**Visit note: model flying clubs and a college workshop**

They cut foam wings and fuselages by hand, with a bow and two templates, and the tapered panels come out uneven. They want a four-axis hot wire foam cutter: a heated wire whose two ends each move forward and back and up and down, independently. I expect 60 machines a year. Price matters a lot, so this is a cheap product. The buyers have hand tools, a pillar drill and plain machines, and will do their own repairs.

**What it must do**
- Each wire end covers at least 400 mm forward and 200 mm up. Any position of one end may be combined with any position of the other.
- It takes blocks up to 300 mm wide along the wire, even in the strongest taper. Blocks may stand on packing.
- Up to 10 mm/s on each axis.
- The cut section is within 1 mm of the drawn one.
- Nothing drops when the power goes off. Running into an end of travel does no damage, because students will do it.

**Where it lives**
- In use, machine and leads fit a table of 1.5 by 1.25 m, which may be drilled.
- Between classes it goes into two shelf bays, each 800 mm deep, 250 mm wide and 550 mm high.
- One person carries it, in two trips if need be: 12 kg in all at most, without the controller.
- Indoors, with foam crumbs about. Maintenance happens once a term.

**What it connects to**
- Their controller box: 24 V, 150 W, with a stop button. It has four outputs for two-phase stepper motors at 1.5 A, on nine-pin D sockets, fed from a 4 A rail. The heater output is regulated from 1.5 to 3 A, up to 19 V, on 4 mm sockets. There are no inputs for switches.
- The cutting wire they stock: nickel-chromium, 0.5 mm, 5.6 ohms a metre.

The designer's answer:

## What the wire demands

Two numbers shape the machine: how far apart the wire's ends can get, and how hard the wire then pulls.

I set the towers 690 mm apart, which puts the two eyes 617 mm apart when they are in step. The slides travel 447 and 225 mm. With the eyes in opposite corners the distance is √(617² + 447² + 225²) = 795 mm, so something must give 178 mm.

The wire must also be taut enough not to lag. At mid-span, 0.1 N of drag moves it 0.1 × 617 / (4 × 9.5) = 1.6 mm at a pull of 9.5 N. The wire should therefore melt its way without touching, and less pull would be worse.

## Four choices

| Question | Taken | Weighed against it | Why that loses |
|---|---|---|---|
| Structure | two separate towers, bolted to the table | one joined frame | 790 mm wide; the shelf bay is 250 |
| Taking up 178 mm | a long spring in line with the wire | a weight over a pulley at the eye | the eye comes down to 103 mm above the table, so the weight has no room to hang |
| Drive | Tr8 × 1.5 screw | belt, 40 mm a turn | 0.4 N m gives 63 N where about 80 is needed, and only the motor's magnets hold the carriage with the power off |
| Guides | 14 mm rods at 70 mm centres | 12 mm rods | they bend (14/12)⁴ = 1.85 times as far |

The towers must be bolted down. In the strongest taper the wire pulls 29 N across a tower at up to 328 mm height, or 9.5 N m. A 5 kg tower resists with about 3 N m.

## A spring that also carries current

The spring has 74 coils of 1.1 mm wire, 12 mm across. Its rate is 81,500 × 1.1⁴ / (8 × 10.9³ × 74) = 0.156 N/mm. With 4.5 N wound in and 32 mm of stretch it pulls 9.5 N at rest. Stretched a further 178 mm it pulls 37 N, with about 890 MPa in the coils. I rate the anchors at 43 N.

The heater current runs through anchor, spring, wire and far anchor. The 486 mm of wire have 2.7 ohms and the spring about 0.5, so 3 A needs 10 V of the 19 available. Both anchors are insulated from their carriages.

## Pushing a tall column from its foot

The worst case for a base slide is the opposite corner. The wire pulls back with 21 N and across with 29 N, and its leverage loads the four bushes with less than 300 N in all. At a friction of 0.2 that makes at most 21 + 60 = 81 N.

A NEMA 17 motor of 0.44 N m gives about 0.15 N m at 400 rpm. Through the screw, at 25% efficiency, that is 2π × 0.25 × 0.15 / 0.0015 = 157 N, rated 150, at 400 × 1.5 / 60 = 10 mm/s. A stall from rest gives 400 N.

- **Screw.** At the far stop about 450 mm of it is in compression. With a 6.2 mm root it buckles at 720 N as a hinged strut. Its lead angle of 3.8° is below the friction angle, about 6° even at a friction of 0.1, so it is self-locking.
- **Thrust.** Such a motor bears only about 10 N along its shaft. A flanged 626 bearing in the bracket's inner wall takes the thrust both ways, at 0.16 of its static rating in running but 0.42 in a stall. Makers advise at most about 0.25 for so small a bearing, so one that is passed for 400 N of thrust must replace it before release.
- **Coupling.** Motor and screw each have two bearings, so a rigid joint would fight them. An Oldham coupling takes up 0.2 mm of offset, where the reamed seats leave 0.1.
- **Bracket walls.** At the motor end the rod's screw clamps outer wall, spacer, inner wall and rod shoulder together, so neither wall springs alone.

With no switch inputs, each axis finds its zero by running against its motor-end stop at a quarter of its current.

## One carriage, two jobs

The base carriage and the wire carriage are the same folded piece, four to a machine. Lying flat, it holds the column rods in its web and, 41 mm lower, in its lips. Upright, it holds the wire anchor in the hole that otherwise takes the column screw's end bush. That row of holes is 15 mm off centre. The column rods then pass the base screw with 4 mm to spare and the outer base rod with 6.

## Materials and processes at 60 a year

| Pieces | Material | Process | What it asks of the shape |
|---|---|---|---|
| Brackets, carriages | steel S355, 2 mm | laser, folding, reaming in a jig, powder | 2 mm bend radius; seats reamed after folding, since folds alone don't hold the rods' pitch |
| Rods, spacers | stainless 303, ground bar | turning | steps only at the ends |
| Retainer | steel 11SMnPb30 | turning, tapping, blackening | round, two holes |
| Guide and end bushes | acetal | turning | flange, and a groove for a circlip |
| Lead nut | brass C360 | turning, tapping | thread right through |
| Anchor | brass C360, nickel plated | turning, milling | round, with two flats |
| Insulator | phenolic laminate | turning | plain shoulder |
| Spring | spring steel | coiling, baking | hooks coned down to 7 mm |

Nothing here needs a tool of its own beyond jigs and a folding mandrel. Dies or castings have too few pieces to pay for them: even the carriage is only 240 a year.

Motors, screws, bearings, couplings, plugs and fasteners are bought. The acetal bushes run dry among the crumbs; the screws get grease once a term.

## Leads that follow

Each column's motor cable is tied to the top bracket and the deck, then lies in a loop on the table that pays out the base travel. Clips on the table keep a tug away from motors and anchors. At fitting, a different spare pin is cut from each D plug and that hole is stopped in its socket on the controller, so axes can't be swapped.

## Assembly and repair

1. Fit bushes, nut and anchor to the carriages.
2. Fit bearing, retainer, screw, coupling and motor to each motor's bracket, then spacers and rods.
3. Tighten the rod screws, and only then lock the motor's coupling hub. The clamping moves the walls, and would otherwise push on the motor's shaft.
4. Slide the wire carriage on from the column's foot, and screw the base carriage under the column.
5. Slide the column onto the base, close it with the idle bracket, and bolt the towers down parallel.

A new wire needs no tools beyond pliers. Worn bushes and nuts come out with hand tools once the carriage is off its rods; whether the buyers can make and fit new ones is to be tried. The base coupling is locked from below, so work on it means unbolting the tower.

## Check against the brief

| Target | Result |
|---|---|
| 400 × 200 mm | met: 447 × 225 |
| 300 mm blocks in any taper | met: about 350 mm of bare wire beside the stretched spring |
| 10 mm/s | 150 N against 81 needed; motor torque to be tested |
| Section within 1 mm | to be tested; doubtful in strong tapers, up to about 4 mm off from lean before the correction below |
| Nothing drops | met: self-locking screws, 3.8° of lead against 6° of friction |
| Running into an end | not met yet: the screw's bearing is overloaded in a stall and must change; about 200 MPa estimated in the bracket wall, S355 yields at 355; to be tested |
| Table 1.5 × 1.25 m | about 1.3 × 1.1 without the guard below and with the columns in mid-travel; near the motors the lead loops widen, to be tested |
| Shelf bays | met without the guard below: a tower is 704 long, 468 high and about 170 wide over its heater lead's loop |
| 12 kg | estimated 9.6 to 10.6 without the guard below; to be weighed |
| 150 W, 19 V, their plugs and wire | met: heater 30 W at 10 V, motor rail 96 W |
| Crumbs, service once a term | wear of bushes and nuts to be tested |
| Cheap | not costed; all pieces have to be priced at 60 machines a year before release |

**Accuracy is the main doubt.** The spring's weight makes the wire sag about 0.7 mm at mid-span and 1.1 mm beside the spring. The columns also lean. With one eye high at mid-travel and the other in a far corner, 19 N acts 300 mm above the base rods, or 82 N up on one rod and down on the other. Held only at the inner walls, 556 mm apart, each rod would bend 0.8 mm; with built-in ends, a quarter of that. The eye then moves 2 to 7 mm towards the other tower and drops 0.2 to 0.8 mm. The spring takes up the length, but a slanting wire shifts. It does so most with the high eye about 80 mm further from that corner: the pull across grows to 22 N, the rods bend about as far, and the wire slants 304 mm sideways and 225 mm in height over 617. Beside the leaning tower it then shifts by up to 7 × 304 / 617 = 3.4 mm sideways and 7 × 225 / 617 − 0.8 = 1.8 mm in height, about 4 mm in all, and at mid-span by half as much. A small program that comes with the machine therefore shifts the four axis values throughout each cutting file to correct for lean and sag, as measured on the first machine. The travels have 47 and 25 mm to spare for it. This program is still to be written, once that machine has been measured.

**Other trade-offs I accept**
- The wire can't cut below 103 mm, so blocks need packing.
- The user sets the towers parallel; how closely, for a section within 1 mm, is still to be worked out.
- The motors run without feedback, so a lost step goes unnoticed.
- The spring's hooks are its most stressed place, with about 1,000 MPa of bending at 37 N. Their life is to be tested, and the spring's initial tension must be checked on delivery.

**The closing gaps and the hot wire have no guards,** and with students that can't stay: this need is missed. No machine goes out before it has a guard that stops motion and heat when opened, by cutting the controller's supply, as there are no switch inputs. It must fit the table and the shelf bays and weigh at most 12 − 10.6 = 1.4 kg, which is little for its size. Still to be worked out are its panels and how they fold, how blocks and leads pass it, and the switch in the supply. The model doesn't yet have this guard.

design.py (build123d, millimetres) builds the pieces and their assembly, and ends with product, the parts list, where each made piece names the folder of its shop programs. Its other words: bodies: what moves as one, the first standing still; joins: how the copies of a body hold; joints: a tree, each at 0 in the pose drawn; flexible: thin and springy; stops: copies that meet at the end of a range; couples: gears, screws, belts and cables; springs: their two ends; cables: drawn only; order: each copy with the way it comes from, and how far; show: about six seconds of the product at work; stands: false if it is held, hung or bolted down; mounted: what a wall, door or bench holds; prop: only held or worked on; in_place: wound, tied or threaded where it sits; carries: the load of its use; yearly: how many are made in a year; spec: the ratings, loads, sizes and flows of such a product; drives: what moves each axis; tools: tool points with their payload. Part 1 of 2:

FILE: design.py
"""Four-axis hot wire foam cutter: two towers, each a base slide that carries a column slide, and a heated wire between them."""

import math

from build123d import *


# Layout: x runs along the wire, y along the base rods from the motors, z up from the table
TOWER_SPACING = 690
BASE_LENGTH = 644
AXIS_HEIGHT = 28
COLUMN_TOP = 428
COLUMN_OFFSET = 15  # outboard, so that the column rods pass between the base screw and the outer base rod
COLUMN_Y = 300
WIRE_Z = 180

# Sheet pieces: a motor that stalls against a bracket bends its wall with 200 MPa
SHEET_STEEL = "structural steel S355"  # S355MC, the cold-forming grade that folds to a radius of one thickness
SHEET = 2
BEND_R = 2
WIDTH = 100
BRACKET_DEPTH = 44
BRACKET_HEIGHT = 60
BRACKET_WEB = BRACKET_HEIGHT - AXIS_HEIGHT  # from the axis to the outside of the web
FOOT = 20
FOOT_R = 6
FOOT_HOLE = 8.7  # for self-clinching M6 nuts; the bench's bolts come into them from below
FOOT_HOLE_PITCH = 76
FOOT_HOLE_OUT = 11
CORNER_R = 3
CARRIAGE_LENGTH = 102
CARRIAGE_DEPTH = 43
CARRIAGE_WEB = 22  # from the axis to the outside of the web
LIP = 24
DECK_Z = AXIS_HEIGHT + CARRIAGE_WEB
NUT_SEAT = 12  # reamed in one jig with the bush seats
ACCESS_HOLE = 8.5  # for the motor screws, their washers and their key
SPARE_HOLE, SPARE_HOLE_AT = 4, 23.5  # above each base motor, so far from its axis both ways
TIE_SLOT = (8, 3)
TIE_SLOT_AT = (28, 22)
M3_CLEAR, M4_CLEAR, M5_CLEAR = 3.4, 4.5, 5.5

# Guide rods
ROD_D = 14
ROD_PITCH = 70
ROD_SEAT = ROD_D + 0.05  # reamed in the deck and in the idle bracket
SPIGOT_SEAT, JOURNAL_SEAT, PILOT_PLAY = 8, 10, 0.03  # reamed H7 in a jig after folding: they set the rods' pitch and stand the columns square
ROD_SUNK = 0.3  # a rod ends so far inside the sheet, which its screw then draws against the shoulder
ROD_SPIGOT = SHEET - ROD_SUNK  # at the far end
ROD_JOURNAL = BRACKET_DEPTH - ROD_SUNK  # at the motor end, through both walls and the spacer between them
JOURNAL_SPIGOT = ROD_SPIGOT + 0.5  # its shoulder stands clear, so that the spacer is clamped
SPACER_BORE, SPACER_LENGTH = JOURNAL_SEAT + 0.1, BRACKET_DEPTH - 2 * SHEET
ROD_CHAMFER, SPIGOT_CHAMFER = 0.5, 0.3
ROD_THREAD = 5
ROD_THREAD_DEPTH = 14
ROD_DRILL, ROD_DRILL_DEPTH = 4.2, 18
BASE_ROD = BASE_LENGTH - 2 * ROD_SUNK
COLUMN_LENGTH = COLUMN_TOP - DECK_Z + CARRIAGE_DEPTH
COLUMN_ROD = COLUMN_LENGTH - 2 * ROD_SUNK

# Bushes: bore, body, flange, and the groove for a DIN 471 circlip
BUSH_SEAT, END_SEAT, BUSH_PRESS = 18, 12, 0.09  # the seats are reamed H7
GUIDE_BUSH = dict(bore=ROD_D + 0.15, body=BUSH_SEAT + BUSH_PRESS, flange=22, groove=17, groove_width=1.3)  # pressed in, the bore closes to 14 E10
END_BUSH = dict(bore=6.2, body=END_SEAT + BUSH_PRESS, flange=16, groove=11.5, groove_width=1.1)  # it only steadies the journal
BUSH_FLANGE = 2
BUSH_LENGTH = 8
BUSH_GRIP = SHEET + 0.3  # room for the thickest sheet with its powder
CHAMFER = 0.5

# Motor, with the face, pilot and shaft of NEMA 17
MOTOR_SIDE = 42.3
MOTOR_FRONT, MOTOR_STACK, MOTOR_REAR = 10, 16, 14
MOTOR_LENGTH = MOTOR_FRONT + MOTOR_STACK + MOTOR_REAR
CAP_CORNER, STACK_CORNER = 5, 7
MOTOR_HOLES = 31
MOTOR_SEAT = 22  # reamed in line with the seat of the screw's bearing
MOTOR_PILOT = MOTOR_SEAT - 0.05
SHAFT_D = 5
SHAFT_LENGTH = 20
SHAFT_FLAT = 0.5
SHAFT_PLAY = 0.02
ROTOR_D, STATOR_BORE, STATOR_ROOT, POLE = 25.9, 26, 36, 5
END_TURNS = 4
MOTOR_BEARING = (16, 5)  # 625
MOTOR_BEARING_Z = (-5, -36)
LEAD_EXIT_Z = -32

# The fixed bearing of each screw, a flanged 626 in the bracket's inner wall. It takes the thrust both ways, 0.16 of its
# static rating of 950 N in running and 0.42 in a stall, and hands it through the rods' shoulders and spacers to the frame
BEARING_BORE, BEARING_SEAT, BEARING_WIDTH = 6, 19, 6
BEARING_FLANGE_D, BEARING_FLANGE, INNER_RING_D = 22, 1.5, 10
BEARING_Z = BRACKET_DEPTH - SHEET - BEARING_FLANGE  # from the motor face
RETAINER_D, RETAINER_BORE, RETAINER_THICK = 35, 17, 6
RETAINER_PINCH = 0.1  # it bears on the bearing's flange before it meets the wall
RETAINER_RECESS = (BEARING_FLANGE_D, BEARING_FLANGE - RETAINER_PINCH)
RETAINER_HOLES, RETAINER_SCREW = 28, 3

# Coupling: Oldham. Its disc slides on the tenons of two hubs, so that motor and screw each run in their own two bearings:
# it passes torque only and takes up 0.2 mm of offset, where the seats of motor and bearing leave 0.1
COUPLING_D = 19
COUPLING_LENGTH = 25
COUPLING_Z = 7  # from the motor face
COUPLING_HUB = 8
TENON_WIDTH, TENON_HEIGHT = 4, 3.5
DISC_BORE, DISC_FLOAT = 7, 0.1  # it clears both shafts, and floats so far from each hub
DISC_LENGTH = COUPLING_LENGTH - 2 * (COUPLING_HUB + DISC_FLOAT)
SET_SCREW, SET_SCREW_LENGTH = 4, 6  # cup point, with a locking patch to DIN 267-28
SET_SCREW_Z = (COUPLING_HUB / 2, COUPLING_LENGTH - COUPLING_HUB / 2)

# Lead screws and nuts: Tr8 x 1.5 to ISO 2904
SCREW_D = 8
LEAD = 1.5
SCREW_Z = BEARING_Z + BEARING_WIDTH  # the lock nut draws the shoulder against the inner ring
BEARING_JOURNAL = SCREW_Z - COUPLING_Z - COUPLING_LENGTH  # the coupling is pushed against its end
LOCK_THREAD = 10  # M6, on that journal
DRIVE_JOURNAL = 9
END_JOURNAL = (6, 15)
END_FLOAT = 3  # the lengths of rod, screw and bracket take 1.9 of it at most
BASE_SPAN = BASE_LENGTH - BRACKET_DEPTH  # from the motor face to the wall that holds the end bush
COLUMN_SPAN = COLUMN_TOP - DECK_Z
BASE_THREAD, COLUMN_THREAD = (span - BUSH_FLANGE - END_FLOAT - SCREW_Z for span in (BASE_SPAN, COLUMN_SPAN))
NUT_PILOT = NUT_SEAT - PILOT_PLAY
NUT_FLANGE_D = 35
NUT_FLANGE = 6
NUT_BOSS_D = 12
NUT_BOSS = 5
NUT_HOLES = 28
NUT_SCREW = 4

# Bought fasteners: ISO 4762 head and key; bore, outside and thickness of the spring washers, pressed flat (DIN 137, and DIN 6796 for M5), and of ISO 7089 M8
CAP_HEAD = {3: (5.5, 2.5), 4: (7, 3), 5: (8.5, 4)}
WASHER = {3: (3.2, 7, 0.5), 4: (4.3, 9, 0.5), 5: (5.3, 11, 1.2), 8: (8.4, 16, 1.6)}
LOCK_NUT = {6: (10, 5.2, 7), 8: (13, 6.8, 9.2)}  # ISO 7040: across flats, height of the hexagon, height over the nylon ring

# Wire anchor, measured from the face of its collar. A steel washer under the collar and one under the nut spread the clamp over the web:
# at the nut's 4 N m the insulators bear 28 MPa, and the hollow shank 105
ANCHOR_THREAD = 8
ANCHOR_THREAD_Z = (-6, -21)
ANCHOR_TAIL_D, ANCHOR_TAIL = 6, 25
COLLAR_D, COLLAR = 12, 3
EYE_D = 9
EYE_Z = 24
EYE_HOLE, EYE_SINK, EYE_THICK, EYE_FLATS = 4.5, 5.5, 3, 12
SOCKET_D, SOCKET_DEPTH = 4, 20  # takes a 4 mm laboratory plug
INSULATOR_D, INSULATOR, INSULATOR_BORE = 16, 2, 8.2
INSULATOR_SPIGOT_D, INSULATOR_SPIGOT = END_SEAT - 0.2, 0.8
COLLAR_AT = INSULATOR + WASHER[ANCHOR_THREAD][2]  # from the web

# Spring, wire and work
# The spring carries the heater current through 0.53 ohms, and warms to 45 C at the usual 2.2 A and 70 C at 3 A
SPRING_D, SPRING_WIRE, SPRING_COILS = 12, 1.1, 74  # wire to EN 10270-1 SH
SPRING_HOOK = 7  # across: the end coils are coned down to it, which eases the hooks
SPRING_FREE, SPRING_FITTED = 100, 132  # free length
SPRING_INITIAL = 4.5  # newtons, wound in
SPRING_RATE = 81500 * SPRING_WIRE ** 4 / (8 * (SPRING_D - SPRING_WIRE) ** 3 * SPRING_COILS)
REST_PULL = SPRING_INITIAL + SPRING_RATE * (SPRING_FITTED - SPRING_FREE)  # 9.5 N, with both towers in step
WIRE_D, WIRE_LOOP, WIRE_TWIST = 0.5, 3, 10
EYE_X = CARRIAGE_WEB - COLUMN_OFFSET + COLLAR_AT + EYE_Z
WIRE_Y = COLUMN_Y - COLUMN_OFFSET
SPRING_X = EYE_X + EYE_HOLE / 2 - SPRING_WIRE / 2 - 0.2  # the hook bears in both countersinks of the eye
WIRE_X = SPRING_X + SPRING_FITTED - SPRING_WIRE / 2
FAR_EYE_X = TOWER_SPACING - EYE_X - EYE_HOLE / 2 + 0.23  # and so does the wire's loop in the far eye
WIRE_SPAN = FAR_EYE_X - WIRE_X
FOAM = (40, 550, 320)
FOAM_AT = (337, 100)

# Cables
CABLE_D, HEATER_LEAD_D, MOTOR_LEAD_D = 6.5, 2.2, 1.3
TIE_WIDTH, TIE_THICK, TIE_BORE = 2.5, 1, CABLE_D + 0.2
LEAD_BESIDE = (CABLE_D + HEATER_LEAD_D) / 2
TOP_TIE_OUT = COLUMN_OFFSET + AXIS_HEIGHT + TIE_BORE / 2
DECK_TIE_OUT = (WIDTH + TIE_BORE) / 2
MICRO_FIT = (8, 7)  # the section of the four-way Micro-Fit 3.0 pair between each motor's leads and its cable
MICRO_SOCKET, MICRO_PLUG, MICRO_NOSE, MICRO_WALL, MICRO_KEY = 17, 8, 7, 0.8, 1.5  # nose and key
LATCH_WIDTH, LATCH_THICK, CATCH, CATCH_AT = 3, 0.8, 0.6, 3
MICRO_MATED = MICRO_SOCKET + MICRO_PLUG
PLUG_GRIP = 36
HOOD, JACK_SCREWS = (31, 16, 40), 25  # of the nine-pin D plugs
CLIP_SIDE, CLIP_WIDTH, CLIP_THICK = 19, 8, 1

UP = (Align.CENTER, Align.CENTER, Align.MIN)
DOWN = (Align.CENTER, Align.CENTER, Align.MAX)
SIDES = (-1, 1)


def folded(outside):
    """The section of a sheet that is folded along these outside corners, with the metal on the right hand."""
    points = [Vector(*p) for p in outside]
    ways = [(b - a).normalized() for a, b in zip(points, points[1:])]
    rights = [Vector(w.Y, -w.X) * SHEET for w in ways]
    inside = [points[0] + rights[0], *(p + a + b for p, a, b in zip(points[1:], rights, rights[1:])), points[-1] + rights[-1]]
    with BuildSketch(mode=Mode.PRIVATE) as section:
        with BuildLine():
            Polyline(*points, *inside[::-1], close=True)
        make_face()
        for k, (a, b) in enumerate(zip(ways, ways[1:]), 1):
            outer, inner = (points[k], inside[k]) if a.cross(b).Z < 0 else (inside[k], points[k])
            fillet(section.vertices().sort_by_distance(outer)[0], BEND_R + SHEET)
            fillet(section.vertices().sort_by_distance(inner)[0], BEND_R)
    return section.sketch


def wall(y):
    """A plane square to the rods; its x is the piece's x, its y the piece's z."""
    return Plane.XZ.offset(-y)


def base_bracket(motor):
    """A hat section on the table: outer wall at y = 0, the rods pass its inner wall and end in the outer one."""
    section = folded([(-FOOT, SHEET), (0, SHEET), (0, BRACKET_HEIGHT), (BRACKET_DEPTH, BRACKET_HEIGHT), (BRACKET_DEPTH, SHEET), (BRACKET_DEPTH + FOOT, SHEET)])
    with BuildPart() as bracket:
        extrude(Plane.YZ * section, WIDTH / 2, both=True)
        ends = bracket.edges().filter_by(Axis.Z).group_by(Axis.Y)
        fillet(ends[0] + ends[-1], FOOT_R)
        with BuildSketch():
            with Locations((0, -FOOT_HOLE_OUT)), GridLocations(FOOT_HOLE_PITCH, 0, 2, 1):
                Circle(FOOT_HOLE / 2)
        extrude(amount=SHEET, mode=Mode.SUBTRACT)
        for y, outer in ((SHEET, True), (BRACKET_DEPTH, False)):
            with BuildSketch(wall(y)):
                for x, z, d in base_holes(outer, motor):
                    with Locations((x, AXIS_HEIGHT + z)):
                        Circle(d / 2)
            extrude(amount=SHEET, mode=Mode.SUBTRACT)
    return bracket.part


def bracket_holes(outer, motor):
    """The holes (across, toward the web, diameter) round the screw axis in a bracket's outer or inner wall."""
    holes = [(s * ROD_PITCH / 2, 0, SPIGOT_SEAT if outer else JOURNAL_SEAT if motor else ROD_SEAT) for s in SIDES]
    if motor:
        holes.append((0, 0, MOTOR_SEAT if outer else BEARING_SEAT))
        holes += [(a * MOTOR_HOLES / 2, b * MOTOR_HOLES / 2, M3_CLEAR if outer else ACCESS_HOLE) for a in SIDES for b in SIDES]
    if not outer:
        holes += [(0, s * RETAINER_HOLES / 2, M3_CLEAR) for s in SIDES] if motor else [(0, 0, END_SEAT)]
    return holes


def base_holes(outer, motor):
    """The same for a bracket on the table."""
    return bracket_holes(outer, motor) + [(s * SPARE_HOLE_AT, SPARE_HOLE_AT, SPARE_HOLE) for s in SIDES if outer and motor]


def make_motor_bracket():
    """Its outer wall takes the NEMA 17 face, its inner wall the screw's bearing."""
    return base_bracket(motor=True)


def make_idle_bracket():
    """Its inner wall holds the end bush of the base screw."""
    return base_bracket(motor=False)


def make_top_bracket():
    """The motor bracket without its feet: motor wall at y = 0, screw axis along y, web on top."""
    section = folded([(0, -AXIS_HEIGHT), (0, BRACKET_WEB), (BRACKET_DEPTH, BRACKET_WEB), (BRACKET_DEPTH, -AXIS_HEIGHT)])
    with BuildPart() as bracket:
        extrude(Plane.YZ * section, WIDTH / 2, both=True)
        fillet(bracket.edges().filter_by(Axis.Y).group_by(Axis.Z)[0], CORNER_R)
        for y, outer in ((SHEET, True), (BRACKET_DEPTH, False)):
            with BuildSketch(wall(y)):
                for x, z, d in bracket_holes(outer, motor=True):
                    with Locations((x, z)):
                        Circle(d / 2)
                if outer:
                    with Locations(*[(s * TIE_SLOT_AT[0], -TIE_SLOT_AT[1]) for s in SIDES]):
                        SlotOverall(*TIE_SLOT)
            extrude(amount=SHEET, mode=Mode.SUBTRACT)
    return bracket.part


# Holes of the carriage: (across, along, diameter) in the web and the lips, (across, diameter) in both flanges
WEB_HOLES = [(-COLUMN_OFFSET, 0, END_SEAT), *[(-COLUMN_OFFSET, s * ROD_PITCH / 2, ROD_SEAT) for s in SIDES],
             *[(s * ROD_PITCH / 2, k * ROD_PITCH / 2, M5_CLEAR) for s in SIDES for k in (-1, 0, 1)]]
LIP_HOLES = [(-COLUMN_OFFSET, s * ROD_PITCH / 2, SPIGOT_SEAT) for s in SIDES]
FLANGE_HOLES = [(0, NUT_SEAT), *[(s * NUT_HOLES / 2, M4_CLEAR) for s in SIDES], *[(s * ROD_PITCH / 2, BUSH_SEAT) for s in SIDES]]


def make_carriage():
    """A lipped channel, web at z = 0. Flat, it carries the column rods on its lips; upright, the anchor in its middle hole."""
    half = CARRIAGE_LENGTH / 2
    section = folded([(LIP - half, -CARRIAGE_DEPTH), (-half, -CARRIAGE_DEPTH), (-half, 0), (half, 0), (half, -CARRIAGE_DEPTH), (half - LIP, -CARRIAGE_DEPTH)])
    with BuildPart() as carriage:
        extrude(Plane.YZ * section, WIDTH / 2, both=True)
        fillet([e for e in carriage.edges().filter_by(Axis.Z) if abs(e.center().Y) < half - LIP + 1], FOOT_R)
        for z, holes in ((-SHEET, WEB_HOLES), (-CARRIAGE_DEPTH, LIP_HOLES)):
            with BuildSketch(Plane.XY.offset(z)):
                for x, y, d in holes:
                    with Locations((x, y)):
                        Circle(d / 2)
            extrude(amount=SHEET, mode=Mode.SUBTRACT)
        with BuildSketch(wall(0)):
            for x, d in FLANGE_HOLES:
                with Locations((x, -CARRIAGE_WEB)):
                    Circle(d / 2)
        extrude(amount=half, both=True, mode=Mode.SUBTRACT)
    return carriage.part


def drilled(d, depth):
    """Half the section of a hole from z = 0 down, with the point of a 118 degree drill."""
    return [(0, 0), (d / 2, 0), (d / 2, -depth), (0, -depth - d / 2 / math.tan(math.radians(59)))]


def guide_rod(length):
    """Ground bar with a journal at the motor end, z = 0; both ends have a spigot and are tapped."""
    with BuildPart() as rod:
        Cylinder((SPIGOT_SEAT - PILOT_PLAY) / 2, length, align=UP)
        chamfer(rod.edges().filter_by(GeomType.CIRCLE), SPIGOT_CHAMFER)
        for d, start, size in ((JOURNAL_SEAT - PILOT_PLAY, JOURNAL_SPIGOT, SPIGOT_CHAMFER), (ROD_D, ROD_JOURNAL, ROD_CHAMFER)):
            with Locations((0, 0, start)):
                Cylinder(d / 2, length - ROD_SPIGOT - start, align=UP)
            chamfer(rod.edges().filter_by(GeomType.CIRCLE).group_by(SortBy.RADIUS)[-1], size)
        for end in (Plane.XZ.shift_origin((0, 0, length)), Plane((0, 0, 0), x_dir=(1, 0, 0), z_dir=(0, 1, 0))):
            with BuildSketch(end):
                Polygon(*drilled(ROD_DRILL, ROD_DRILL_DEPTH)[::-1], align=None)
                Rectangle(ROD_THREAD / 2, ROD_THREAD_DEPTH, align=(Align.MIN, Align.MAX))
            revolve(axis=Axis.Z, mode=Mode.SUBTRACT)
    return rod.part


def make_base_rod():
    return guide_rod(BASE_ROD)


def make_column_rod():
    return guide_rod(COLUMN_ROD)


def make_rod_spacer():
    """On a rod's journal between the walls of a motor's bracket: the rod's screw clamps both walls, so that neither springs under the thrust."""
    with BuildPart() as spacer:
        Cylinder(ROD_D / 2, SPACER_LENGTH, align=UP)
        Hole(SPACER_BORE / 2)
        chamfer(spacer.edges().filter_by(GeomType.CIRCLE), SPIGOT_CHAMFER)
    return spacer.part


def make_retainer():
    """Its recess, at z = 0, holds the flange of the screw's bearing against the bracket's wall."""
    with BuildPart() as retainer:
        Cylinder(RETAINER_D / 2, RETAINER_THICK, align=DOWN)
        CounterBoreHole(RETAINER_BORE / 2, RETAINER_RECESS[0] / 2, RETAINER_RECESS[1])
        rims = retainer.edges().filter_by(GeomType.CIRCLE).group_by(SortBy.RADIUS)
        chamfer([*rims[-1], rims[1].sort_by(Axis.Z)[-1]], SPIGOT_CHAMFER)
        with GridLocations(0, RETAINER_HOLES, 1, 2):
            Hole(RETAINER_SCREW / 2)
    return retainer.part


def flanged_bush(bore, body, flange, groove, groove_width):
    """The flange bears on the sheet at z = 0; the body passes it toward +z and takes a circlip."""
    with BuildPart() as bush:
        Cylinder(flange / 2, BUSH_FLANGE, align=DOWN)
        Cylinder(body / 2, BUSH_LENGTH, align=UP)
        Cylinder(bore / 2, 3 * BUSH_LENGTH, mode=Mode.SUBTRACT)
        ends = bush.edges().filter_by(GeomType.CIRCLE).group_by(Axis.Z)
        chamfer([*ends[-1], ends[0].sort_by(SortBy.RADIUS)[0]], CHAMFER)
        with BuildSketch(Plane.XY.offset(BUSH_GRIP)):
            Circle(flange / 2)
            Circle(groove / 2, mode=Mode.SUBTRACT)
        extrude(amount=groove_width, mode=Mode.SUBTRACT)
    return bush.part


def make_guide_bush():
    return flanged_bush(**GUIDE_BUSH)


def make_end_bush():
    return flanged_bush(**END_BUSH)


def make_lead_nut():
    """The flange bears on the inside of the carriage at z = 0; the pilot stands in its hole."""
    with BuildPart() as nut:
        Cylinder(NUT_PILOT / 2, SHEET, align=DOWN)
        Cylinder(NUT_BOSS_D / 2, NUT_FLANGE + NUT_BOSS, align=UP)
        Cylinder(NUT_FLANGE_D / 2, NUT_FLANGE, align=UP)
        rims = nut.edges().filter_by(GeomType.CIRCLE)
        chamfer([*rims.group_by(SortBy.RADIUS)[-1], rims.sort_by(Axis.Z)[0], rims.sort_by(Axis.Z)[-1]], CHAMFER)
        Hole(SCREW_D / 2)
        with GridLocations(NUT_HOLES, 0, 2, 1):
            Hole(NUT_SCREW / 2)
    return nut.part


def make_anchor():
    """An eye for spring or wire, a collar, an M8 shank, and a socket for the heater plug in its tail."""
    lead_in = (ANCHOR_THREAD - ANCHOR_TAIL_D) / 2
    with BuildPart() as anchor:
        Cylinder(ANCHOR_TAIL_D / 2, ANCHOR_TAIL, align=DOWN)
        Cylinder(ANCHOR_THREAD / 2, -ANCHOR_THREAD_Z[1] - lead_in, align=DOWN)
        with Locations((0, 0, ANCHOR_THREAD_Z[1])):
            Cone(ANCHOR_TAIL_D / 2, ANCHOR_THREAD / 2, lead_in, align=UP)
        Cylinder(COLLAR_D / 2, COLLAR, align=UP)
        with BuildSketch(Plane.XZ):
            Rectangle(EYE_D / 2, EYE_Z + EYE_D / 2, align=(Align.MIN, Align.MIN))
            with Locations((0, EYE_Z)):
                Rectangle(EYE_D, EYE_D, align=(Align.MIN, Align.MIN), mode=Mode.SUBTRACT)
                Circle(EYE_D / 2)
            split(bisect_by=Plane.YZ)
        revolve(axis=Axis.Z)
        with Locations(*[(0, s * (EYE_THICK + EYE_D) / 2, EYE_Z + EYE_D / 2 - EYE_FLATS) for s in SIDES]):
            Box(2 * EYE_D, EYE_D, EYE_FLATS, align=UP, mode=Mode.SUBTRACT)
        with Locations(Plane.XZ.shift_origin((0, 0, EYE_Z))):
            Hole(EYE_HOLE / 2)
        with Locations(*[Plane((0, s * EYE_THICK / 2, EYE_Z), z_dir=(0, s, 0)) for s in SIDES]):
            CounterSinkHole(EYE_HOLE / 2, EYE_SINK / 2, EYE_THICK, counter_sink_angle=90)
        with BuildSketch(Plane((0, 0, -ANCHOR_TAIL), x_dir=(1, 0, 0), z_dir=(0, 1, 0))):
            Polygon(*drilled(SOCKET_D, SOCKET_DEPTH)[::-1], align=None)
        revolve(axis=Axis.Z, mode=Mode.SUBTRACT)
    return anchor.part


def make_insulator():
    """A shoulder washer: one on each side of the web keeps the anchor off the carriage."""
    with BuildPart() as insulator:
        Cylinder(INSULATOR_D / 2, INSULATOR, align=UP)
        Cylinder(INSULATOR_SPIGOT_D / 2, INSULATOR_SPIGOT, align=DOWN)
        Hole(INSULATOR_BORE / 2)
    return insulator.part


def make_spring():
    with BuildPart() as spring:
        Cylinder(SPRING_D / 2, SPRING_FITTED, align=UP)
        Hole(SPRING_D / 2 - SPRING_WIRE)
    return spring.part


# Bought pieces

def motor_outline(side, corner):
    with BuildSketch(mode=Mode.PRIVATE) as outline:
        Rectangle(side, side)
        chamfer(outline.vertices(), corner)
        fillet(outline.vertices(), 2)
    return outline.sketch


def make_motor_front_cap():
    with BuildPart() as cap:
        extrude(motor_outline(MOTOR_SIDE, CAP_CORNER), -MOTOR_FRONT)
        Cylinder(MOTOR_PILOT / 2, SHEET, align=UP)
        Hole(SHAFT_D / 2 + 1.5)
        with Locations((0, 0, -MOTOR_FRONT)):
            Cylinder(STATOR_ROOT / 2, END_TURNS + 0.5, align=UP, mode=Mode.SUBTRACT)
            Cylinder(MOTOR_BEARING[0] / 2, MOTOR_FRONT + MOTOR_BEARING_Z[0] + MOTOR_BEARING[1], align=UP, mode=Mode.SUBTRACT)
        with GridLocations(MOTOR_HOLES, MOTOR_HOLES, 2, 2):
            Hole(3 / 2)
    return cap.part


def stator_slots(inner, outer, pole):
    with BuildSketch(mode=Mode.PRIVATE) as slots:
        Circle(outer / 2)
        Circle(inner / 2, mode=Mode.SUBTRACT)
        with PolarLocations(0, 4, angular_range=180):
            Rectangle(MOTOR_SIDE, pole, mode=Mode.SUBTRACT)
    return slots.sketch


def make_motor_stator():
    slots = stator_slots(STATOR_BORE + 2, STATOR_ROOT, POLE)
    with BuildPart() as stator:
        extrude(motor_outline(MOTOR_SIDE - 0.3, STACK_CORNER), -MOTOR_STACK)
        extrude(slots, -MOTOR_STACK, mode=Mode.SUBTRACT)
        Hole(STATOR_BORE / 2)
        with GridLocations(MOTOR_HOLES, MOTOR_HOLES, 2, 2):
            Hole(M3_CLEAR / 2)
    return stator.part


def make_motor_winding():
    bars = stator_slots(STATOR_BORE + 2.4, STATOR_ROOT - 0.4, POLE + 0.4)
    with BuildPart() as winding:
        extrude(bars, -MOTOR_STACK)
        with BuildSketch(Plane.XY, Plane.XY.offset(-MOTOR_STACK - END_TURNS)):
            Circle(STATOR_ROOT / 2 - 0.2)
            Circle(STATOR_BORE / 2 + 1.2, mode=Mode.SUBTRACT)
        extrude(amount=END_TURNS)
    return winding.part


def make_motor_rear_cap():
    front = -MOTOR_FRONT - MOTOR_STACK
    with BuildPart() as cap:
        extrude(motor_outline(MOTOR_SIDE, CAP_CORNER), -MOTOR_REAR)
        chamfer(cap.faces().sort_by(Axis.Z)[0].edges(), 0.8)
        Cylinder(STATOR_ROOT / 2, END_TURNS + 0.5, align=DOWN, mode=Mode.SUBTRACT)
        Cylinder(MOTOR_BEARING[0] / 2, front - MOTOR_BEARING_Z[1], align=DOWN, mode=Mode.SUBTRACT)
        Cylinder(SHAFT_D / 2 + 1.5, MOTOR_REAR - 2, align=DOWN, mode=Mode.SUBTRACT)
        with Locations(Plane((0, 0, -MOTOR_REAR), z_dir=(0, 0, -1))), GridLocations(MOTOR_HOLES, MOTOR_HOLES, 2, 2):
            CounterBoreHole(M3_CLEAR / 2, 3, 4)
        with Locations((0, MOTOR_SIDE / 2, LEAD_EXIT_Z - front)):
            Box(8, 8, 4, mode=Mode.SUBTRACT)
    return cap.part


def make_motor_bearing():
    with BuildPart() as bearing:
        Cylinder(MOTOR_BEARING[0] / 2, MOTOR_BEARING[1], align=UP)
        Hole(SHAFT_D / 2 + 0.01)
    return bearing.part


def make_motor_rotor():
    with BuildPart() as rotor:
        with Locations((0, 0, MOTOR_BEARING_Z[1])):
            Cylinder((SHAFT_D - SHAFT_PLAY) / 2, SHAFT_LENGTH - MOTOR_BEARING_Z[1], align=UP)
        chamfer(rotor.edges().sort_by(Axis.Z)[-1], 0.3)
        with Locations((0, 0, MOTOR_BEARING_Z[0] - 0.05)):
            Cylinder(SHAFT_D / 2 + 1, MOTOR_BEARING_Z[0] - MOTOR_BEARING_Z[1] - MOTOR_BEARING[1] - 0.1, align=DOWN)
        with Locations((0, 0, -MOTOR_FRONT)):
            Cylinder(ROTOR_D / 2, MOTOR_STACK, align=DOWN)
        with Locations((0, SHAFT_D - SHAFT_FLAT, SHAFT_LENGTH)):
            Box(SHAFT_D, SHAFT_D, 15, align=DOWN, mode=Mode.SUBTRACT)
    return rotor.part


def coupling_hub(turn):
    """Its back at z = 0, its set screw toward +y; the tenon on its face lies at this angle to x."""
    with BuildPart() as hub:
        Cylinder(COUPLING_D / 2, COUPLING_HUB + TENON_HEIGHT, align=UP)
        Hole(SHAFT_D / 2)
        chamfer(hub.faces().sort_by(Axis.Z)[0].edges(), CHAMFER)
        with BuildSketch(Plane.XY.offset(COUPLING_HUB)):
            Circle(COUPLING_D)
            Rectangle(2 * COUPLING_D, TENON_WIDTH, rotation=turn, mode=Mode.SUBTRACT)
        extrude(amount=TENON_HEIGHT, mode=Mode.SUBTRACT)
        with BuildSketch(wall(COUPLING_D / 2)):
            with Locations((0, SET_SCREW_Z[0])):
                Circle(SET_SCREW / 2)
        extrude(amount=COUPLING_D / 2, mode=Mode.SUBTRACT)
    return hub.part


def make_coupling_motor_hub():
    return coupling_hub(0)


def make_coupling_screw_hub():
    return coupling_hub(90)


def make_coupling_disc():
    """A slot in each face, square to the other, takes a hub's tenon without backlash."""
    with BuildPart() as disc:
        Cylinder(COUPLING_D / 2, DISC_LENGTH, align=UP)
        Hole(DISC_BORE / 2)
        Box(2 * COUPLING_D, TENON_WIDTH, TENON_HEIGHT, align=UP, mode=Mode.SUBTRACT)
        with Locations((0, 0, DISC_LENGTH)):
            Box(TENON_WIDTH, 2 * COUPLING_D, TENON_HEIGHT, align=DOWN, mode=Mode.SUBTRACT)
    return disc.part


def make_outer_ring():
    with BuildPart() as ring:
        Cylinder(BEARING_SEAT / 2, BEARING_WIDTH, align=UP)
        chamfer(ring.edges().sort_by(Axis.Z)[-1], 0.3)
        Cylinder((BEARING_FLANGE_D - SHAFT_PLAY) / 2, BEARING_FLANGE, align=UP)
        Hole(INNER_RING_D / 2 + 0.05)
        with BuildSketch(Plane.XY, Plane.XY.offset(BEARING_WIDTH - 0.3)):
            Circle(RETAINER_BORE / 2 - 0.5)
        extrude(amount=0.3, mode=Mode.SUBTRACT)
    return ring.part


def make_inner_ring():
    with BuildPart() as ring:
        Cylinder(INNER_RING_D / 2, BEARING_WIDTH, align=UP)
        Hole(BEARING_BORE / 2)
    return ring.part


def lead_screw(thread):
    """Rolled bar as sold with machined ends: a bearing seat with its lock thread, a drive journal with a flat, and a far journal for the end bush."""
    with BuildPart() as screw:
        Cylinder(SCREW_D / 2, thread, align=UP)
        Cylinder(BEARING_BORE / 2, BEARING_JOURNAL, align=DOWN)
        Cylinder((SHAFT_D - SHAFT_PLAY) / 2, BEARING_JOURNAL + DRIVE_JOURNAL, align=DOWN)
        with Locations((0, 0, thread)):
            Cylinder(END_JOURNAL[0] / 2, END_JOURNAL[1], align=UP)
        rims = screw.edges().filter_by(GeomType.CIRCLE)
        chamfer([rims.group_by(SortBy.RADIUS)[-1].sort_by(Axis.Z)[-1], rims.sort_by(Axis.Z)[0], rims.sort_by(Axis.Z)[-1]], CHAMFER)
        with Locations((0, SHAFT_D - SHAFT_FLAT, -BEARING_JOURNAL - 1)):
            Box(SHAFT_D, SHAFT_D, DRIVE_JOURNAL, align=DOWN, mode=Mode.SUBTRACT)
    return screw.part


def make_base_screw():
    return lead_screw(BASE_THREAD)


def make_column_screw():
    return lead_screw(COLUMN_THREAD)


def cap_screw(d, length):
    head, key = CAP_HEAD[d]
    with BuildPart() as screw:
        Cylinder(head / 2, d, align=UP)
        Cylinder(d / 2, length, align=DOWN)
        rims = screw.edges().filter_by(GeomType.CIRCLE).sort_by(Axis.Z)
        chamfer([rims[0], rims[-1]], d / 10)
        with BuildSketch(Plane.XY.offset(d)):
            RegularPolygon(key / 2, 6, major_radius=False)
        extrude(amount=-0.55 * d, mode=Mode.SUBTRACT)
    return screw.part


def make_column_foot_screw():
    """ISO 7380 M5 x 12: its low head passes over the feet of the end brackets."""
    with BuildPart() as screw:
        with BuildSketch(Plane.XZ):
            with BuildLine():
                Polyline((1.9, 2.75), (0, 2.75), (0, -12), (1.9, -12), (2.5, -11.4), (2.5, 0), (4.75, 0), (4.75, 0.4))
                RadiusArc((4.75, 0.4), (1.9, 2.75), -5)
            make_face()
        revolve(axis=Axis.Z)
        with BuildSketch(Plane.XY.offset(2.75)):
            RegularPolygon(3 / 2, 6, major_radius=False)
        extrude(amount=-1.65, mode=Mode.SUBTRACT)
    return screw.part


def make_set_screw():
    with BuildPart() as screw:
        Cylinder(SET_SCREW / 2, SET_SCREW_LENGTH, align=DOWN)
        chamfer(screw.edges().sort_by(Axis.Z)[0], 0.5)
        with BuildSketch():
            RegularPolygon(2 / 2, 6, major_radius=False)
        extrude(amount=-2, mode=Mode.SUBTRACT)
    return screw.part


def washer(size):
    bore, outside, thick = WASHER[size]
    with BuildPart() as ring:
        Cylinder(outside / 2, thick, align=UP)
        Hole(bore / 2)
    return ring.part


def lock_nut(d):
    """ISO 7040, with a nylon ring."""
    flats, hexagon, high = LOCK_NUT[d]
    with BuildPart() as nut:
        Cylinder(0.47 * flats, high, align=UP)
        chamfer(nut.edges().sort_by(Axis.Z)[-1], 0.07 * flats)
        with BuildSketch():
            RegularPolygon(flats / 2, 6, major_radius=False)
        extrude(amount=hexagon)
        Hole(d / 2)
    return nut.part


def make_foot_nut():
    """Self-clinching, M6."""
    with BuildPart() as nut:
        Cylinder(11 / 2, 4, align=UP)
        Cylinder(FOOT_HOLE / 2, 0.9, align=DOWN)
        Hole(6 / 2)
    return nut.part


def circlip(groove, thick, band, lug):
    """DIN 471, with its lugs toward +y."""
    with BuildPart() as clip:
        with BuildSketch():
            with Locations((0, -band / 5)):
                Circle(groove / 2 + band * 4 / 5)
            with Locations(*[(s * (lug / 2 + 0.5), groove / 2 + lug / 2 - 0.4) for s in SIDES]):
                Circle(lug / 2)
                Circle(lug / 4, mode=Mode.SUBTRACT)
            Circle(groove / 2, mode=Mode.SUBTRACT)
            Rectangle(1.4, groove, align=(Align.CENTER, Align.MIN), mode=Mode.SUBTRACT)
        extrude(amount=thick)
    return clip.part


def make_cutting_wire():
    """From its upright loop on the spring's hook at z = 0 to its level loop in the far eye; both ends are twisted back on themselves."""
    with BuildPart() as wire:
        for z, way, turn in ((0, 1, (0, 90, 0)), (WIRE_SPAN, -1, (90, 0, 0))):
            with Locations((0, 0, z + way * (WIRE_LOOP - WIRE_D))):
                Torus(WIRE_LOOP - WIRE_D / 2, WIRE_D / 2, rotation=turn)
            with Locations((0, 0, z + way * (2 * WIRE_LOOP - 2 * WIRE_D + WIRE_TWIST / 2))):
                Cylinder(WIRE_D, WIRE_TWIST)
        with Locations((0, 0, WIRE_SPAN / 2)):
            Cylinder(WIRE_D / 2, WIRE_SPAN - 4 * WIRE_LOOP)
    return wire.part


def make_heater_plug():
    """A 4 mm laboratory plug: pin with its sprung basket toward +z, grip and bend relief toward -z."""
    basket = SOCKET_D / 2 + 0.04
    with BuildPart() as plug:
        with BuildSketch(Plane.XZ):
            with BuildLine():
                Polyline((2.2, -PLUG_GRIP), (0, -PLUG_GRIP), (0, 18), (1.2, 18), (basket, 14), (basket, 5), (1.7, 2), (1.7, 0), (4.5, 0), (5, -1))
                Spline((5, -1), (5.5, -14), (5, -24), (2.2, -PLUG_GRIP))
            make_face()
        revolve(axis=Axis.Z)
    return plug.part


def make_motor_plug():
    """A nine-pin D plug in its hood: the cable is clamped at z = 0, the D shell keys it, two 4-40 screws keep it in."""
    wide, thick, long = HOOD
    with BuildPart() as plug:
        with BuildSketch(Plane.XZ) as outline:
            Polygon((-6, 0), (6, 0), (wide / 2, long / 2), (wide / 2, long), (-wide / 2, long), (-wide / 2, long / 2), align=None)
            fillet(outline.vertices(), 2)
        extrude(amount=thick / 2, both=True)
        with BuildSketch(Plane.XY.offset(long)) as shell:
            Trapezoid(19, 9, 80)
            fillet(shell.vertices(), 2.5)
            offset(shell.sketch, -0.5, mode=Mode.SUBTRACT)
            with Locations((0, -1.42)), GridLocations(2.77, 0, 5, 1):
                Circle(0.5)
            with Locations((0, 1.42)), GridLocations(2.77, 0, 4, 1):
                Circle(0.5)
            with GridLocations(JACK_SCREWS, 0, 2, 1):
                Circle(1.4)
        extrude(amount=6)
    return plug.part


def keyed_nose(play):
    """The section of a Micro-Fit plug's nose, which goes in one way only."""
    with BuildSketch(mode=Mode.PRIVATE) as nose:
        Rectangle(*(side - 2 * MICRO_WALL - play for side in MICRO_FIT))
        chamfer(nose.vertices().group_by(Axis.X)[0], MICRO_KEY)
    return nose.sketch


def make_motor_socket():
    """Crimped on a motor's four leads, which enter at z = 0, each in a cell of its own; the catch stands on its +x side."""
    side = MICRO_FIT[0] / 2
    with BuildPart() as socket:
        Box(*MICRO_FIT, MICRO_SOCKET, align=UP)
        fillet(socket.edges().filter_by(Axis.Z), MICRO_WALL)
        extrude(Plane.XY.offset(MICRO_SOCKET) * keyed_nose(0), -MICRO_NOSE - 0.2, mode=Mode.SUBTRACT)
        with BuildSketch(Plane.XZ.shift_origin((side, 0, MICRO_SOCKET - CATCH_AT))):
            Polygon((0, 0), (CATCH, 0), (0, 3 * CATCH), align=None)
        extrude(amount=LATCH_WIDTH / 2, both=True)
    return socket.part


def make_cable_plug():
    """Crimped on the cable's four cores; its nose points to -z, and its latch drops behind the socket's catch."""
    side, under = MICRO_FIT[0] / 2, CATCH + 0.1
    hook = -CATCH_AT - 0.05
    with BuildPart() as plug:
        Box(*MICRO_FIT, MICRO_PLUG, align=UP)
        fillet(plug.edges().filter_by(Axis.Z), MICRO_WALL)
        extrude(keyed_nose(0.1), -MICRO_NOSE)
        with BuildSketch(Plane.XZ.shift_origin((side, 0, 0))):
            Polygon((0, MICRO_PLUG - 2), (under, MICRO_PLUG - 2), (under, hook), (0.05, hook), (under, hook - 3 * CATCH),
                    (under + LATCH_THICK, hook - 3 * CATCH), (under + LATCH_THICK, MICRO_PLUG), (0, MICRO_PLUG), align=None)
        extrude(amount=LATCH_WIDTH / 2, both=True)
    return plug.part


def cable_tie(inboard, outboard):
    """A closed tie round a cable along z, which reaches so far to either side of it."""
    with BuildPart() as tie:
        with BuildSketch():
            with Locations(((outboard - inboard) / 2, 0)):
                SlotOverall(inboard + outboard + 2 * TIE_THICK, TIE_BORE + 2 * TIE_THICK)
                SlotOverall(inboard + outboard, TIE_BORE, mode=Mode.SUBTRACT)
        extrude(amount=TIE_WIDTH / 2, both=True)
        with Locations((1, TIE_BORE / 2 + 1.8, 0)):
            Box(4, 3.2, 4.5)
    return tie.part


def make_cable_clip():
    """Stuck on the bench at z = 0; its arm grips a cable along y, so that a tug reaches neither a motor's leads nor a heater plug."""
    reach = CABLE_D / 2 + HEATER_LEAD_D
    with BuildPart() as clip:
        with BuildSketch() as pad:
            Rectangle(CLIP_SIDE, CLIP_SIDE)
            fillet(pad.vertices(), 2)
        extrude(amount=CLIP_THICK)
        with BuildSketch(Plane.XZ.shift_origin((0, 0, CLIP_THICK + CABLE_D / 2))):
            SlotOverall(2 * (reach + CLIP_THICK), CABLE_D + 2 * CLIP_THICK)
            SlotOverall(2 * reach, CABLE_D, mode=Mode.SUBTRACT)
            with Locations((reach, -CABLE_D / 4)):
                Rectangle(CABLE_D, CABLE_D / 2, mode=Mode.SUBTRACT)
        extrude(amount=CLIP_WIDTH / 2, both=True)
    return clip.part


def make_foam_block():
    with BuildPart() as foam:
        Box(*FOAM, align=Align.MIN)
        with BuildSketch(Plane.YZ):
            with Locations((WIRE_Y - FOAM_AT[1], WIRE_Z)):
                Circle(0.6)  # the wire's kerf, without the slit by which it came in
        extrude(amount=FOAM[0], mode=Mode.SUBTRACT)
    return foam.part


# Each slide has a frame on its motor face: z along the screw, y toward the open side of bracket and carriage
NAMES = ("X1", "Y1", "X2", "Y2")
TOWERS = ((0, -1), (TOWER_SPACING, 1))  # x, and the way outboard
PLANES = [plane for x, out in TOWERS for plane in (
    Plane((x, 0, AXIS_HEIGHT), x_dir=(1, 0, 0), z_dir=(0, 1, 0)),
    Plane((x + out * COLUMN_OFFSET, COLUMN_Y, COLUMN_TOP), x_dir=(0, out, 0), z_dir=(0, 0, -1)))]
SLIDES = [Location(plane) for plane in PLANES]
BASES, COLUMNS = SLIDES[::2], SLIDES[1::2]
CARRIAGE_AT = (COLUMN_Y, COLUMN_TOP - WIRE_Z) * 2
SPANS = (BASE_SPAN, COLUMN_SPAN) * 2
FLIP = Rot(0, 180, 0)
FRONTS = [slide * Pos(0, 0, at - CARRIAGE_LENGTH / 2) for slide, at in zip(SLIDES, CARRIAGE_AT)]  # outside of the flange that holds the nut
BUSHES = [front * end * Pos(s * ROD_PITCH / 2, 0, 0) for front in FRONTS for end in (Pos(), Pos(0, 0, CARRIAGE_LENGTH) * FLIP) for s in SIDES]
END_BUSHES = [slide * Pos(0, 0, span) for slide, span in zip(SLIDES, SPANS)]
WEBS = [Location(Plane((x + out * (COLUMN_OFFSET - CARRIAGE_WEB), COLUMN_Y, WIRE_Z), x_dir=(0, 1, 0), z_dir=(-out, 0, 0))) for x, out in TOWERS]
DECKS = [Pos(x, COLUMN_Y, DECK_Z) * Rot(0, 0, 90 + 90 * out) for x, out in TOWERS]
ANCHORS = [web * Pos(-COLUMN_OFFSET, 0, 0) for web in WEBS]
END_BRACKETS = [place for x, out in TOWERS for place in (Pos(x, 0, 0), Pos(x, BASE_LENGTH, 0) * Rot(0, 0, 180))]
FEET = [bracket * Pos(s * FOOT_HOLE_PITCH / 2, -FOOT_HOLE_OUT, SHEET) for bracket in END_BRACKETS for s in SIDES]
ROD_HEADS = [slide * Pos(s * ROD_PITCH / 2, 0, 0) * FLIP for slide in SLIDES for s in SIDES]
ROD_TAILS = [slide * Pos(s * ROD_PITCH / 2, 0, BASE_LENGTH) for slide in BASES for s in SIDES]
COLUMN_FEET = [slide * Pos(s * ROD_PITCH / 2, 0, COLUMN_LENGTH) for slide in COLUMNS for s in SIDES]
MOTOR_CORNERS = [slide * Pos(a * MOTOR_HOLES / 2, b * MOTOR_HOLES / 2, 0) for slide in SLIDES for a in SIDES for b in SIDES]
RETAINER_SEATS = [slide * Pos(0, s * RETAINER_HOLES / 2, BRACKET_DEPTH) for slide in SLIDES for s in SIDES]
NUT_SEATS = [front * Pos(s * NUT_HOLES / 2, 0, 0) * FLIP for front in FRONTS for s in SIDES]
ALONG_WIRE = Location(Plane((0, WIRE_Y, WIRE_Z), x_dir=(0, 1, 0), z_dir=(1, 0, 0)))


def beside(tower, out, y, z):
    """A point so far outboard of a tower's base screw."""
    return [TOWERS[tower][0] + TOWERS[tower][1] * out, y, z]


def heading(tower, out, y, z):
    return list(Vector(TOWERS[tower][1] * out, y, z).normalized())


def on_cable(tower, at, way):
    """A place on a cable: z along it, x outboard."""
    along = Vector(heading(tower, *way))
    out = Vector(TOWERS[tower][1], 0, 0)
    across = Vector(0, 0, TOWERS[tower][1]).cross(along) if way[2] == 0 else out - along * out.dot(along)
    return Location(Plane(beside(tower, *at), x_dir=across, z_dir=along))


def tied(tower, place):
    """The same for a cable tie, with its head up."""
    return on_cable(tower, *place) * Rot(0 if tower else 180, 0, 0)


# The ways of the cables: (outboard, y, z) and heading
SLANT, HANGING, FORWARD, INWARD = (0, 1, -1), (0, 0, -1), (0, -1, 0), (-1, 0, 0)
LYING = TIE_BORE / 2 + TIE_THICK
TOP_TIE = ((TOP_TIE_OUT, COLUMN_Y + TIE_SLOT_AT[0], COLUMN_TOP - SHEET / 2), SLANT)
TOP_SOCKET = (tuple(Vector(TOP_TIE[0]) - Vector(SLANT).normalized() * (MICRO_MATED + 7)), SLANT)
BRANCH_TIES = [((58, COLUMN_Y + 40, 215), HANGING), ((55, COLUMN_Y + 12, 215), HANGING)]
HIGH_HANG = [(52, COLUMN_Y + 36, 365), (52, COLUMN_Y + 24, 365)]
LOW_HANG = [(58, COLUMN_Y + 34, 90), (55, COLUMN_Y + 32, 82)]
LEAD_LOOPS = [((96, COLUMN_Y - 14, 236), (-0.2, 1, 0.3)), ((120, COLUMN_Y - 5, 212), (0, 0.15, 1))]  # 160 of lead; the ends of the column's travel take 130
DECK_TIE = ((DECK_TIE_OUT, COLUMN_Y, DECK_Z - SHEET / 2), FORWARD)
DROP_TIE = ((58, COLUMN_Y - 36, 27), (0.2, -1, -1))
TABLE_TIES = [((116, 121, LYING), (-0.15, -1, 0)), ((104, 121, LYING), (-0.1, -1, 0))]
BASE_SOCKET = ((0, -85, MICRO_FIT[1] / 2), FORWARD)
SLACK_LOOP = [((120, -40), (1, -0.2, 0)), ((275, -48), (1, -0.3, 0)), ((300, -85), FORWARD), ((260, -120), (-1, -0.1, 0)), ((100, -128), (-1, -0.3, 0))]  # pays out the base travel
CLIPS = [((*at, CLIP_THICK + CABLE_D / 2), FORWARD) for at in ((0, -135), (50, -175))]  # of the base cable and the column cable
# From the clips all six leads run to one row of plugs midway between the towers, where the controller stands
MIDDLE, PLUG_Y, PLUG_PITCH = -TOWER_SPACING / 2, -385, 36
RUNS = [[((out, y, CABLE_D / 2), INWARD) for out in ends] for y, ends in ((-285, (-100, MIDDLE + 75)), (-325, (-60, MIDDLE + 125)))]
MOTOR_PLUGS = [((MIDDLE + (i + 0.5) * PLUG_PITCH, PLUG_Y, HOOD[1] / 2), FORWARD) for i in (0, 1)]
SUPPLY_PLUG = ((MIDDLE + 2.5 * PLUG_PITCH, PLUG_Y - PLUG_GRIP, 5.5), FORWARD)

if __name__ == "__main__":
    motor_bracket, idle_bracket, top_bracket, carriage = make_motor_bracket(), make_idle_bracket(), make_top_bracket(), make_carriage()
    base_rod, column_rod, base_screw, column_screw = make_base_rod(), make_column_rod(), make_base_screw(), make_column_screw()
    guide_bush, end_bush, lead_nut = make_guide_bush(), make_end_bush(), make_lead_nut()
    motor_hub, coupling_disc, screw_hub = make_coupling_motor_hub(), make_coupling_disc(), make_coupling_screw_hub()
    front_cap, stator, winding, rear_cap = make_motor_front_cap(), make_motor_stator(), make_motor_winding(), make_motor_rear_cap()
    rotor, motor_bearing, tie_screw = make_motor_rotor(), make_motor_bearing(), cap_screw(3, 30)
    anchor, insulator, anchor_nut, heater_plug = make_anchor(), make_insulator(), lock_nut(ANCHOR_THREAD), make_heater_plug()
    rod_spacer, retainer, retainer_screw = make_rod_spacer(), make_retainer(), cap_screw(RETAINER_SCREW, 8)
    outer_ring, inner_ring, bearing_nut = make_outer_ring(), make_inner_ring(), lock_nut(BEARING_BORE)
    guide_clip, end_clip = circlip(GUIDE_BUSH["groove"], 1.2, 2.4, 3.9), circlip(END_BUSH["groove"], 1, 1.8, 3.3)
    motor_screw, nut_screw, rod_screw = cap_screw(3, 6), cap_screw(4, 8), cap_screw(5, 12)
    foot_screw, set_screw, foot_nut = make_column_foot_screw(), make_set_screw(), make_foot_nut()
    motor_washer, nut_washer, rod_washer, anchor_washer = washer(3), washer(4), washer(5), washer(8)
    motor_plug, motor_socket, cable_plug, cable_clip = make_motor_plug(), make_motor_socket(), make_cable_plug(), make_cable_clip()
    top_tie = cable_tie(TOP_TIE_OUT - COLUMN_OFFSET - TIE_SLOT_AT[1] - 0.1, TIE_BORE / 2)
    deck_tie = cable_tie(DECK_TIE_OUT - ROD_PITCH / 2 - 2.25, TIE_BORE / 2 + HEATER_LEAD_D)
    lead_tie = cable_tie(TIE_BORE / 2, TIE_BORE / 2 + HEATER_LEAD_D)
    stack, behind_web = Pos(0, 0, -MOTOR_FRONT), Pos(0, 0, -SHEET) * FLIP
    assembly = Compound(children=[
        *[place * motor_bracket for place in END_BRACKETS[::2]],  # Motor bracket
        *[place * idle_bracket for place in END_BRACKETS[1::2]],  # Idle bracket
        *[slide * Rot(90, 0, 0) * top_bracket for slide in COLUMNS],  # Top bracket
        *[place * carriage for pair in zip(DECKS, WEBS) for place in pair],  # Carriage
        *[slide * Pos(s * ROD_PITCH / 2, 0, ROD_SUNK) * base_rod for slide in BASES for s in SIDES],  # Base rod
        *[slide * Pos(s * ROD_PITCH / 2, 0, ROD_SUNK) * column_rod for slide in COLUMNS for s in SIDES],  # Column rod
        *[slide * Pos(s * ROD_PITCH / 2, 0, SHEET) * rod_spacer for slide in SLIDES for s in SIDES],  # Rod spacer
        *[slide * Pos(0, 0, SCREW_Z) * base_screw for slide in BASES],  # Base screw
        *[slide * Pos(0, 0, SCREW_Z) * column_screw for slide in COLUMNS],  # Column screw

        *[slide * Pos(0, 0, BEARING_Z) * outer_ring for slide in SLIDES],  # Bearing outer ring
        *[slide * Pos(0, 0, BEARING_Z) * inner_ring for slide in SLIDES],  # Bearing inner ring
        *[slide * Pos(0, 0, BEARING_Z) * FLIP * bearing_nut for slide in SLIDES],  # Bearing nut
        *[slide * Pos(0, 0, BEARING_Z + RETAINER_RECESS[1]) * retainer for slide in SLIDES],  # Retainer
        *[place * motor_washer for place in RETAINER_SEATS],  # Retainer washer
        *[place * Pos(0, 0, WASHER[3][2]) * retainer_screw for place in RETAINER_SEATS],  # Retainer screw
        *[place * guide_bush for place in BUSHES],  # Guide bush
        *[place * Pos(0, 0, BUSH_GRIP) * guide_clip for place in BUSHES],  # Guide circlip
        *[place * end_bush for place in END_BUSHES],  # End bush
        *[place * Pos(0, 0, BUSH_GRIP) * end_clip for place in END_BUSHES],  # End circlip
        *[front * Pos(0, 0, SHEET) * lead_nut for front in FRONTS],  # Lead nut
        *[place * nut_washer for place in NUT_SEATS],  # Nut washer
        *[place * Pos(0, 0, WASHER[4][2]) * nut_screw for place in NUT_SEATS],  # Nut screw
        *[slide * Pos(0, 0, COUPLING_Z) * motor_hub for slide in SLIDES],  # Coupling motor hub
        *[slide * Pos(0, 0, COUPLING_Z + COUPLING_HUB + DISC_FLOAT) * coupling_disc for slide in SLIDES],  # Coupling disc
        *[slide * Pos(0, 0, COUPLING_Z + COUPLING_LENGTH) * FLIP * screw_hub for slide in SLIDES],  # Coupling screw hub
        *[slide * Pos(0, SHAFT_D / 2 - SHAFT_FLAT + SET_SCREW_LENGTH, COUPLING_Z + z) * Rot(-90, 0, 0) * set_screw for slide in SLIDES for z in SET_SCREW_Z],  # Set screw
        *[slide * front_cap for slide in SLIDES],  # Motor front cap
        *[slide * stack * stator for slide in SLIDES],  # Motor stator
        *[slide * stack * winding for slide in SLIDES],  # Motor winding
        *[slide * stack * Pos(0, 0, -MOTOR_STACK) * rear_cap for slide in SLIDES],  # Motor rear cap
        *[slide * Pos(0, 0, z) * motor_bearing for slide in SLIDES for z in MOTOR_BEARING_Z],  # Motor bearing
        *[place * Pos(0, 0, 4 - MOTOR_LENGTH) * FLIP * tie_screw for place in MOTOR_CORNERS],  # Motor tie screw
        *[slide * rotor for slide in SLIDES],  # Motor rotor
        *[place * Pos(0, 0, SHEET) * motor_washer for place in MOTOR_CORNERS],  # Motor washer
        *[place * Pos(0, 0, SHEET + WASHER[3][2]) * motor_screw for place in MOTOR_CORNERS],  # Motor screw
        *[place * rod_washer for place in ROD_HEADS + ROD_TAILS + COLUMN_FEET],  # Rod washer
        *[place * Pos(0, 0, WASHER[5][2]) * rod_screw for place in ROD_HEADS + ROD_TAILS],  # Rod screw
        *[place * Pos(0, 0, WASHER[5][2]) * foot_screw for place in COLUMN_FEET],  # Column foot screw
        *[place * foot_nut for place in FEET],  # Foot nut
        *[place * side * insulator for place in ANCHORS for side in (Pos(), behind_web)],  # Insulator
        *[place * Pos(0, 0, COLLAR_AT) * Rot(0, 0, 90) * anchor for place in ANCHORS],  # Anchor
        *[place * side * Pos(0, 0, INSULATOR) * anchor_washer for place in ANCHORS for side in (Pos(), behind_web)],  # Anchor washer
        *[place * behind_web * Pos(0, 0, COLLAR_AT) * anchor_nut for place in ANCHORS],  # Anchor nut
        *[place * Pos(0, 0, COLLAR_AT - ANCHOR_TAIL) * heater_plug for place in ANCHORS],  # Heater plug
        *[on_cable(t, *SUPPLY_PLUG) * heater_plug for t in (0, 1)],  # Supply plug
        *[on_cable(t, *place) * motor_plug for t in (0, 1) for place in MOTOR_PLUGS],  # Motor plug
        *[on_cable(t, *place) * motor_socket for t in (0, 1) for place in (BASE_SOCKET, TOP_SOCKET)],  # Motor socket
        *[on_cable(t, *place) * Pos(0, 0, MICRO_SOCKET) * cable_plug for t in (0, 1) for place in (BASE_SOCKET, TOP_SOCKET)],  # Cable plug
        *[tied(t, TOP_TIE) * top_tie for t in (0, 1)],  # Top tie
        *[tied(t, DECK_TIE) * deck_tie for t in (0, 1)],  # Deck tie
        *[tied(t, place) * lead_tie for t in (0, 1) for place in (BRANCH_TIES[t], DROP_TIE, TABLE_TIES[t])],  # Lead tie
        *[Pos(*beside(t, *at[:2], 0)) * cable_clip for t in (0, 1) for at, toward in CLIPS],  # Cable clip
        ALONG_WIRE * Pos(0, 0, SPRING_X) * make_spring(),  # Spring-1
        ALONG_WIRE * Pos(0, 0, WIRE_X) * make_cutting_wire(),  # Cutting wire-1
        Pos(*FOAM_AT, 0) * make_foam_block(),  # Foam block-1
    ])


def of(piece, k, each=1):
    """The copies of a piece that belong to slide, tower or bracket k."""
    return [f"{piece}-{k * each + i + 1}" for i in range(each)]


def way(k, x, y, z):
    """A direction in the frame of slide k."""
    return [round(v) for v in PLANES[k].x_dir * x + PLANES[k].y_dir * y + PLANES[k].z_dir * z]


def motor_case(k):
    return [*of("Motor front cap", k), *of("Motor stator", k), *of("Motor winding", k), *of("Motor rear cap", k), *of("Motor bearing", k, 2), *of("Motor tie screw", k, 4)]


def coupling_of(k):
    """From the motor to the screw."""
    return [*of("Coupling motor hub", k), *of("Coupling disc", k), *of("Coupling screw hub", k)]


def screw_of(k):
    return of("Column screw" if k % 2 else "Base screw", k // 2)


def bracket_of(k):
    return of("Top bracket" if k % 2 else "Motor bracket", k // 2)


def far_end_of(k):
    return of("Carriage", k - 1) if k % 2 else of("Idle bracket", k // 2)


def rods_of(k):
    return of("Column rod" if k % 2 else "Base rod", k // 2, 2)


def bearing_mount(k):
    return [*of("Bearing outer ring", k), *of("Retainer", k), *of("Retainer washer", k, 2), *of("Retainer screw", k, 2), *of("Rod spacer", k, 2)]


def slider(k):
    return [*of("Carriage", k), *of("Guide bush", k, 4), *of("Guide circlip", k, 4), *of("Lead nut", k), *of("Nut washer", k, 2), *of("Nut screw", k, 2)]


SIDE_NAMES = ("near", "far")
CARRIERS = ("frame", "near column", "frame", "far column")
MOVERS = ("near column", "near wire carriage", "far column", "far wire carriage")
bodies = {"frame": of("Motor bracket", 0, 2)}
for t, side in enumerate(SIDE_NAMES):
    k = 2 * t + 1
    bodies[f"{side} column"] = [*slider(k - 1), *rods_of(k), *bracket_of(k), *bearing_mount(k), *motor_case(k), *of("Motor washer", k, 4), *of("Motor screw", k, 4), *of("Rod washer", k, 2), *of("Rod screw", k, 2),
                                *of("Rod washer", 6 + t, 2), *of("Column foot screw", t, 2), *of("End bush", k), *of("End circlip", k),
                                *of("Motor socket", k), *of("Cable plug", k), *of("Top tie", t), *of("Deck tie", t), *of("Lead tie", t, 3)[:2]]
    bodies[f"{side} wire carriage"] = [*slider(k), *of("Insulator", t, 2), *of("Anchor", t), *of("Anchor washer", t, 2), *of("Anchor nut", t), *of("Heater plug", t)]
for k, name in enumerate(NAMES):
    bodies[f"{name} screw"] = [*screw_of(k), *of("Bearing inner ring", k), *of("Bearing nut", k), *coupling_of(k)[1:], of("Set screw", k, 2)[1]]
    bodies[f"{name} rotor"] = [*of("Motor rotor", k), coupling_of(k)[0], of("Set screw", k, 2)[0]]
bodies["near wire carriage"].append("Spring-1")
bodies["wire"] = ["Cutting wire-1"]
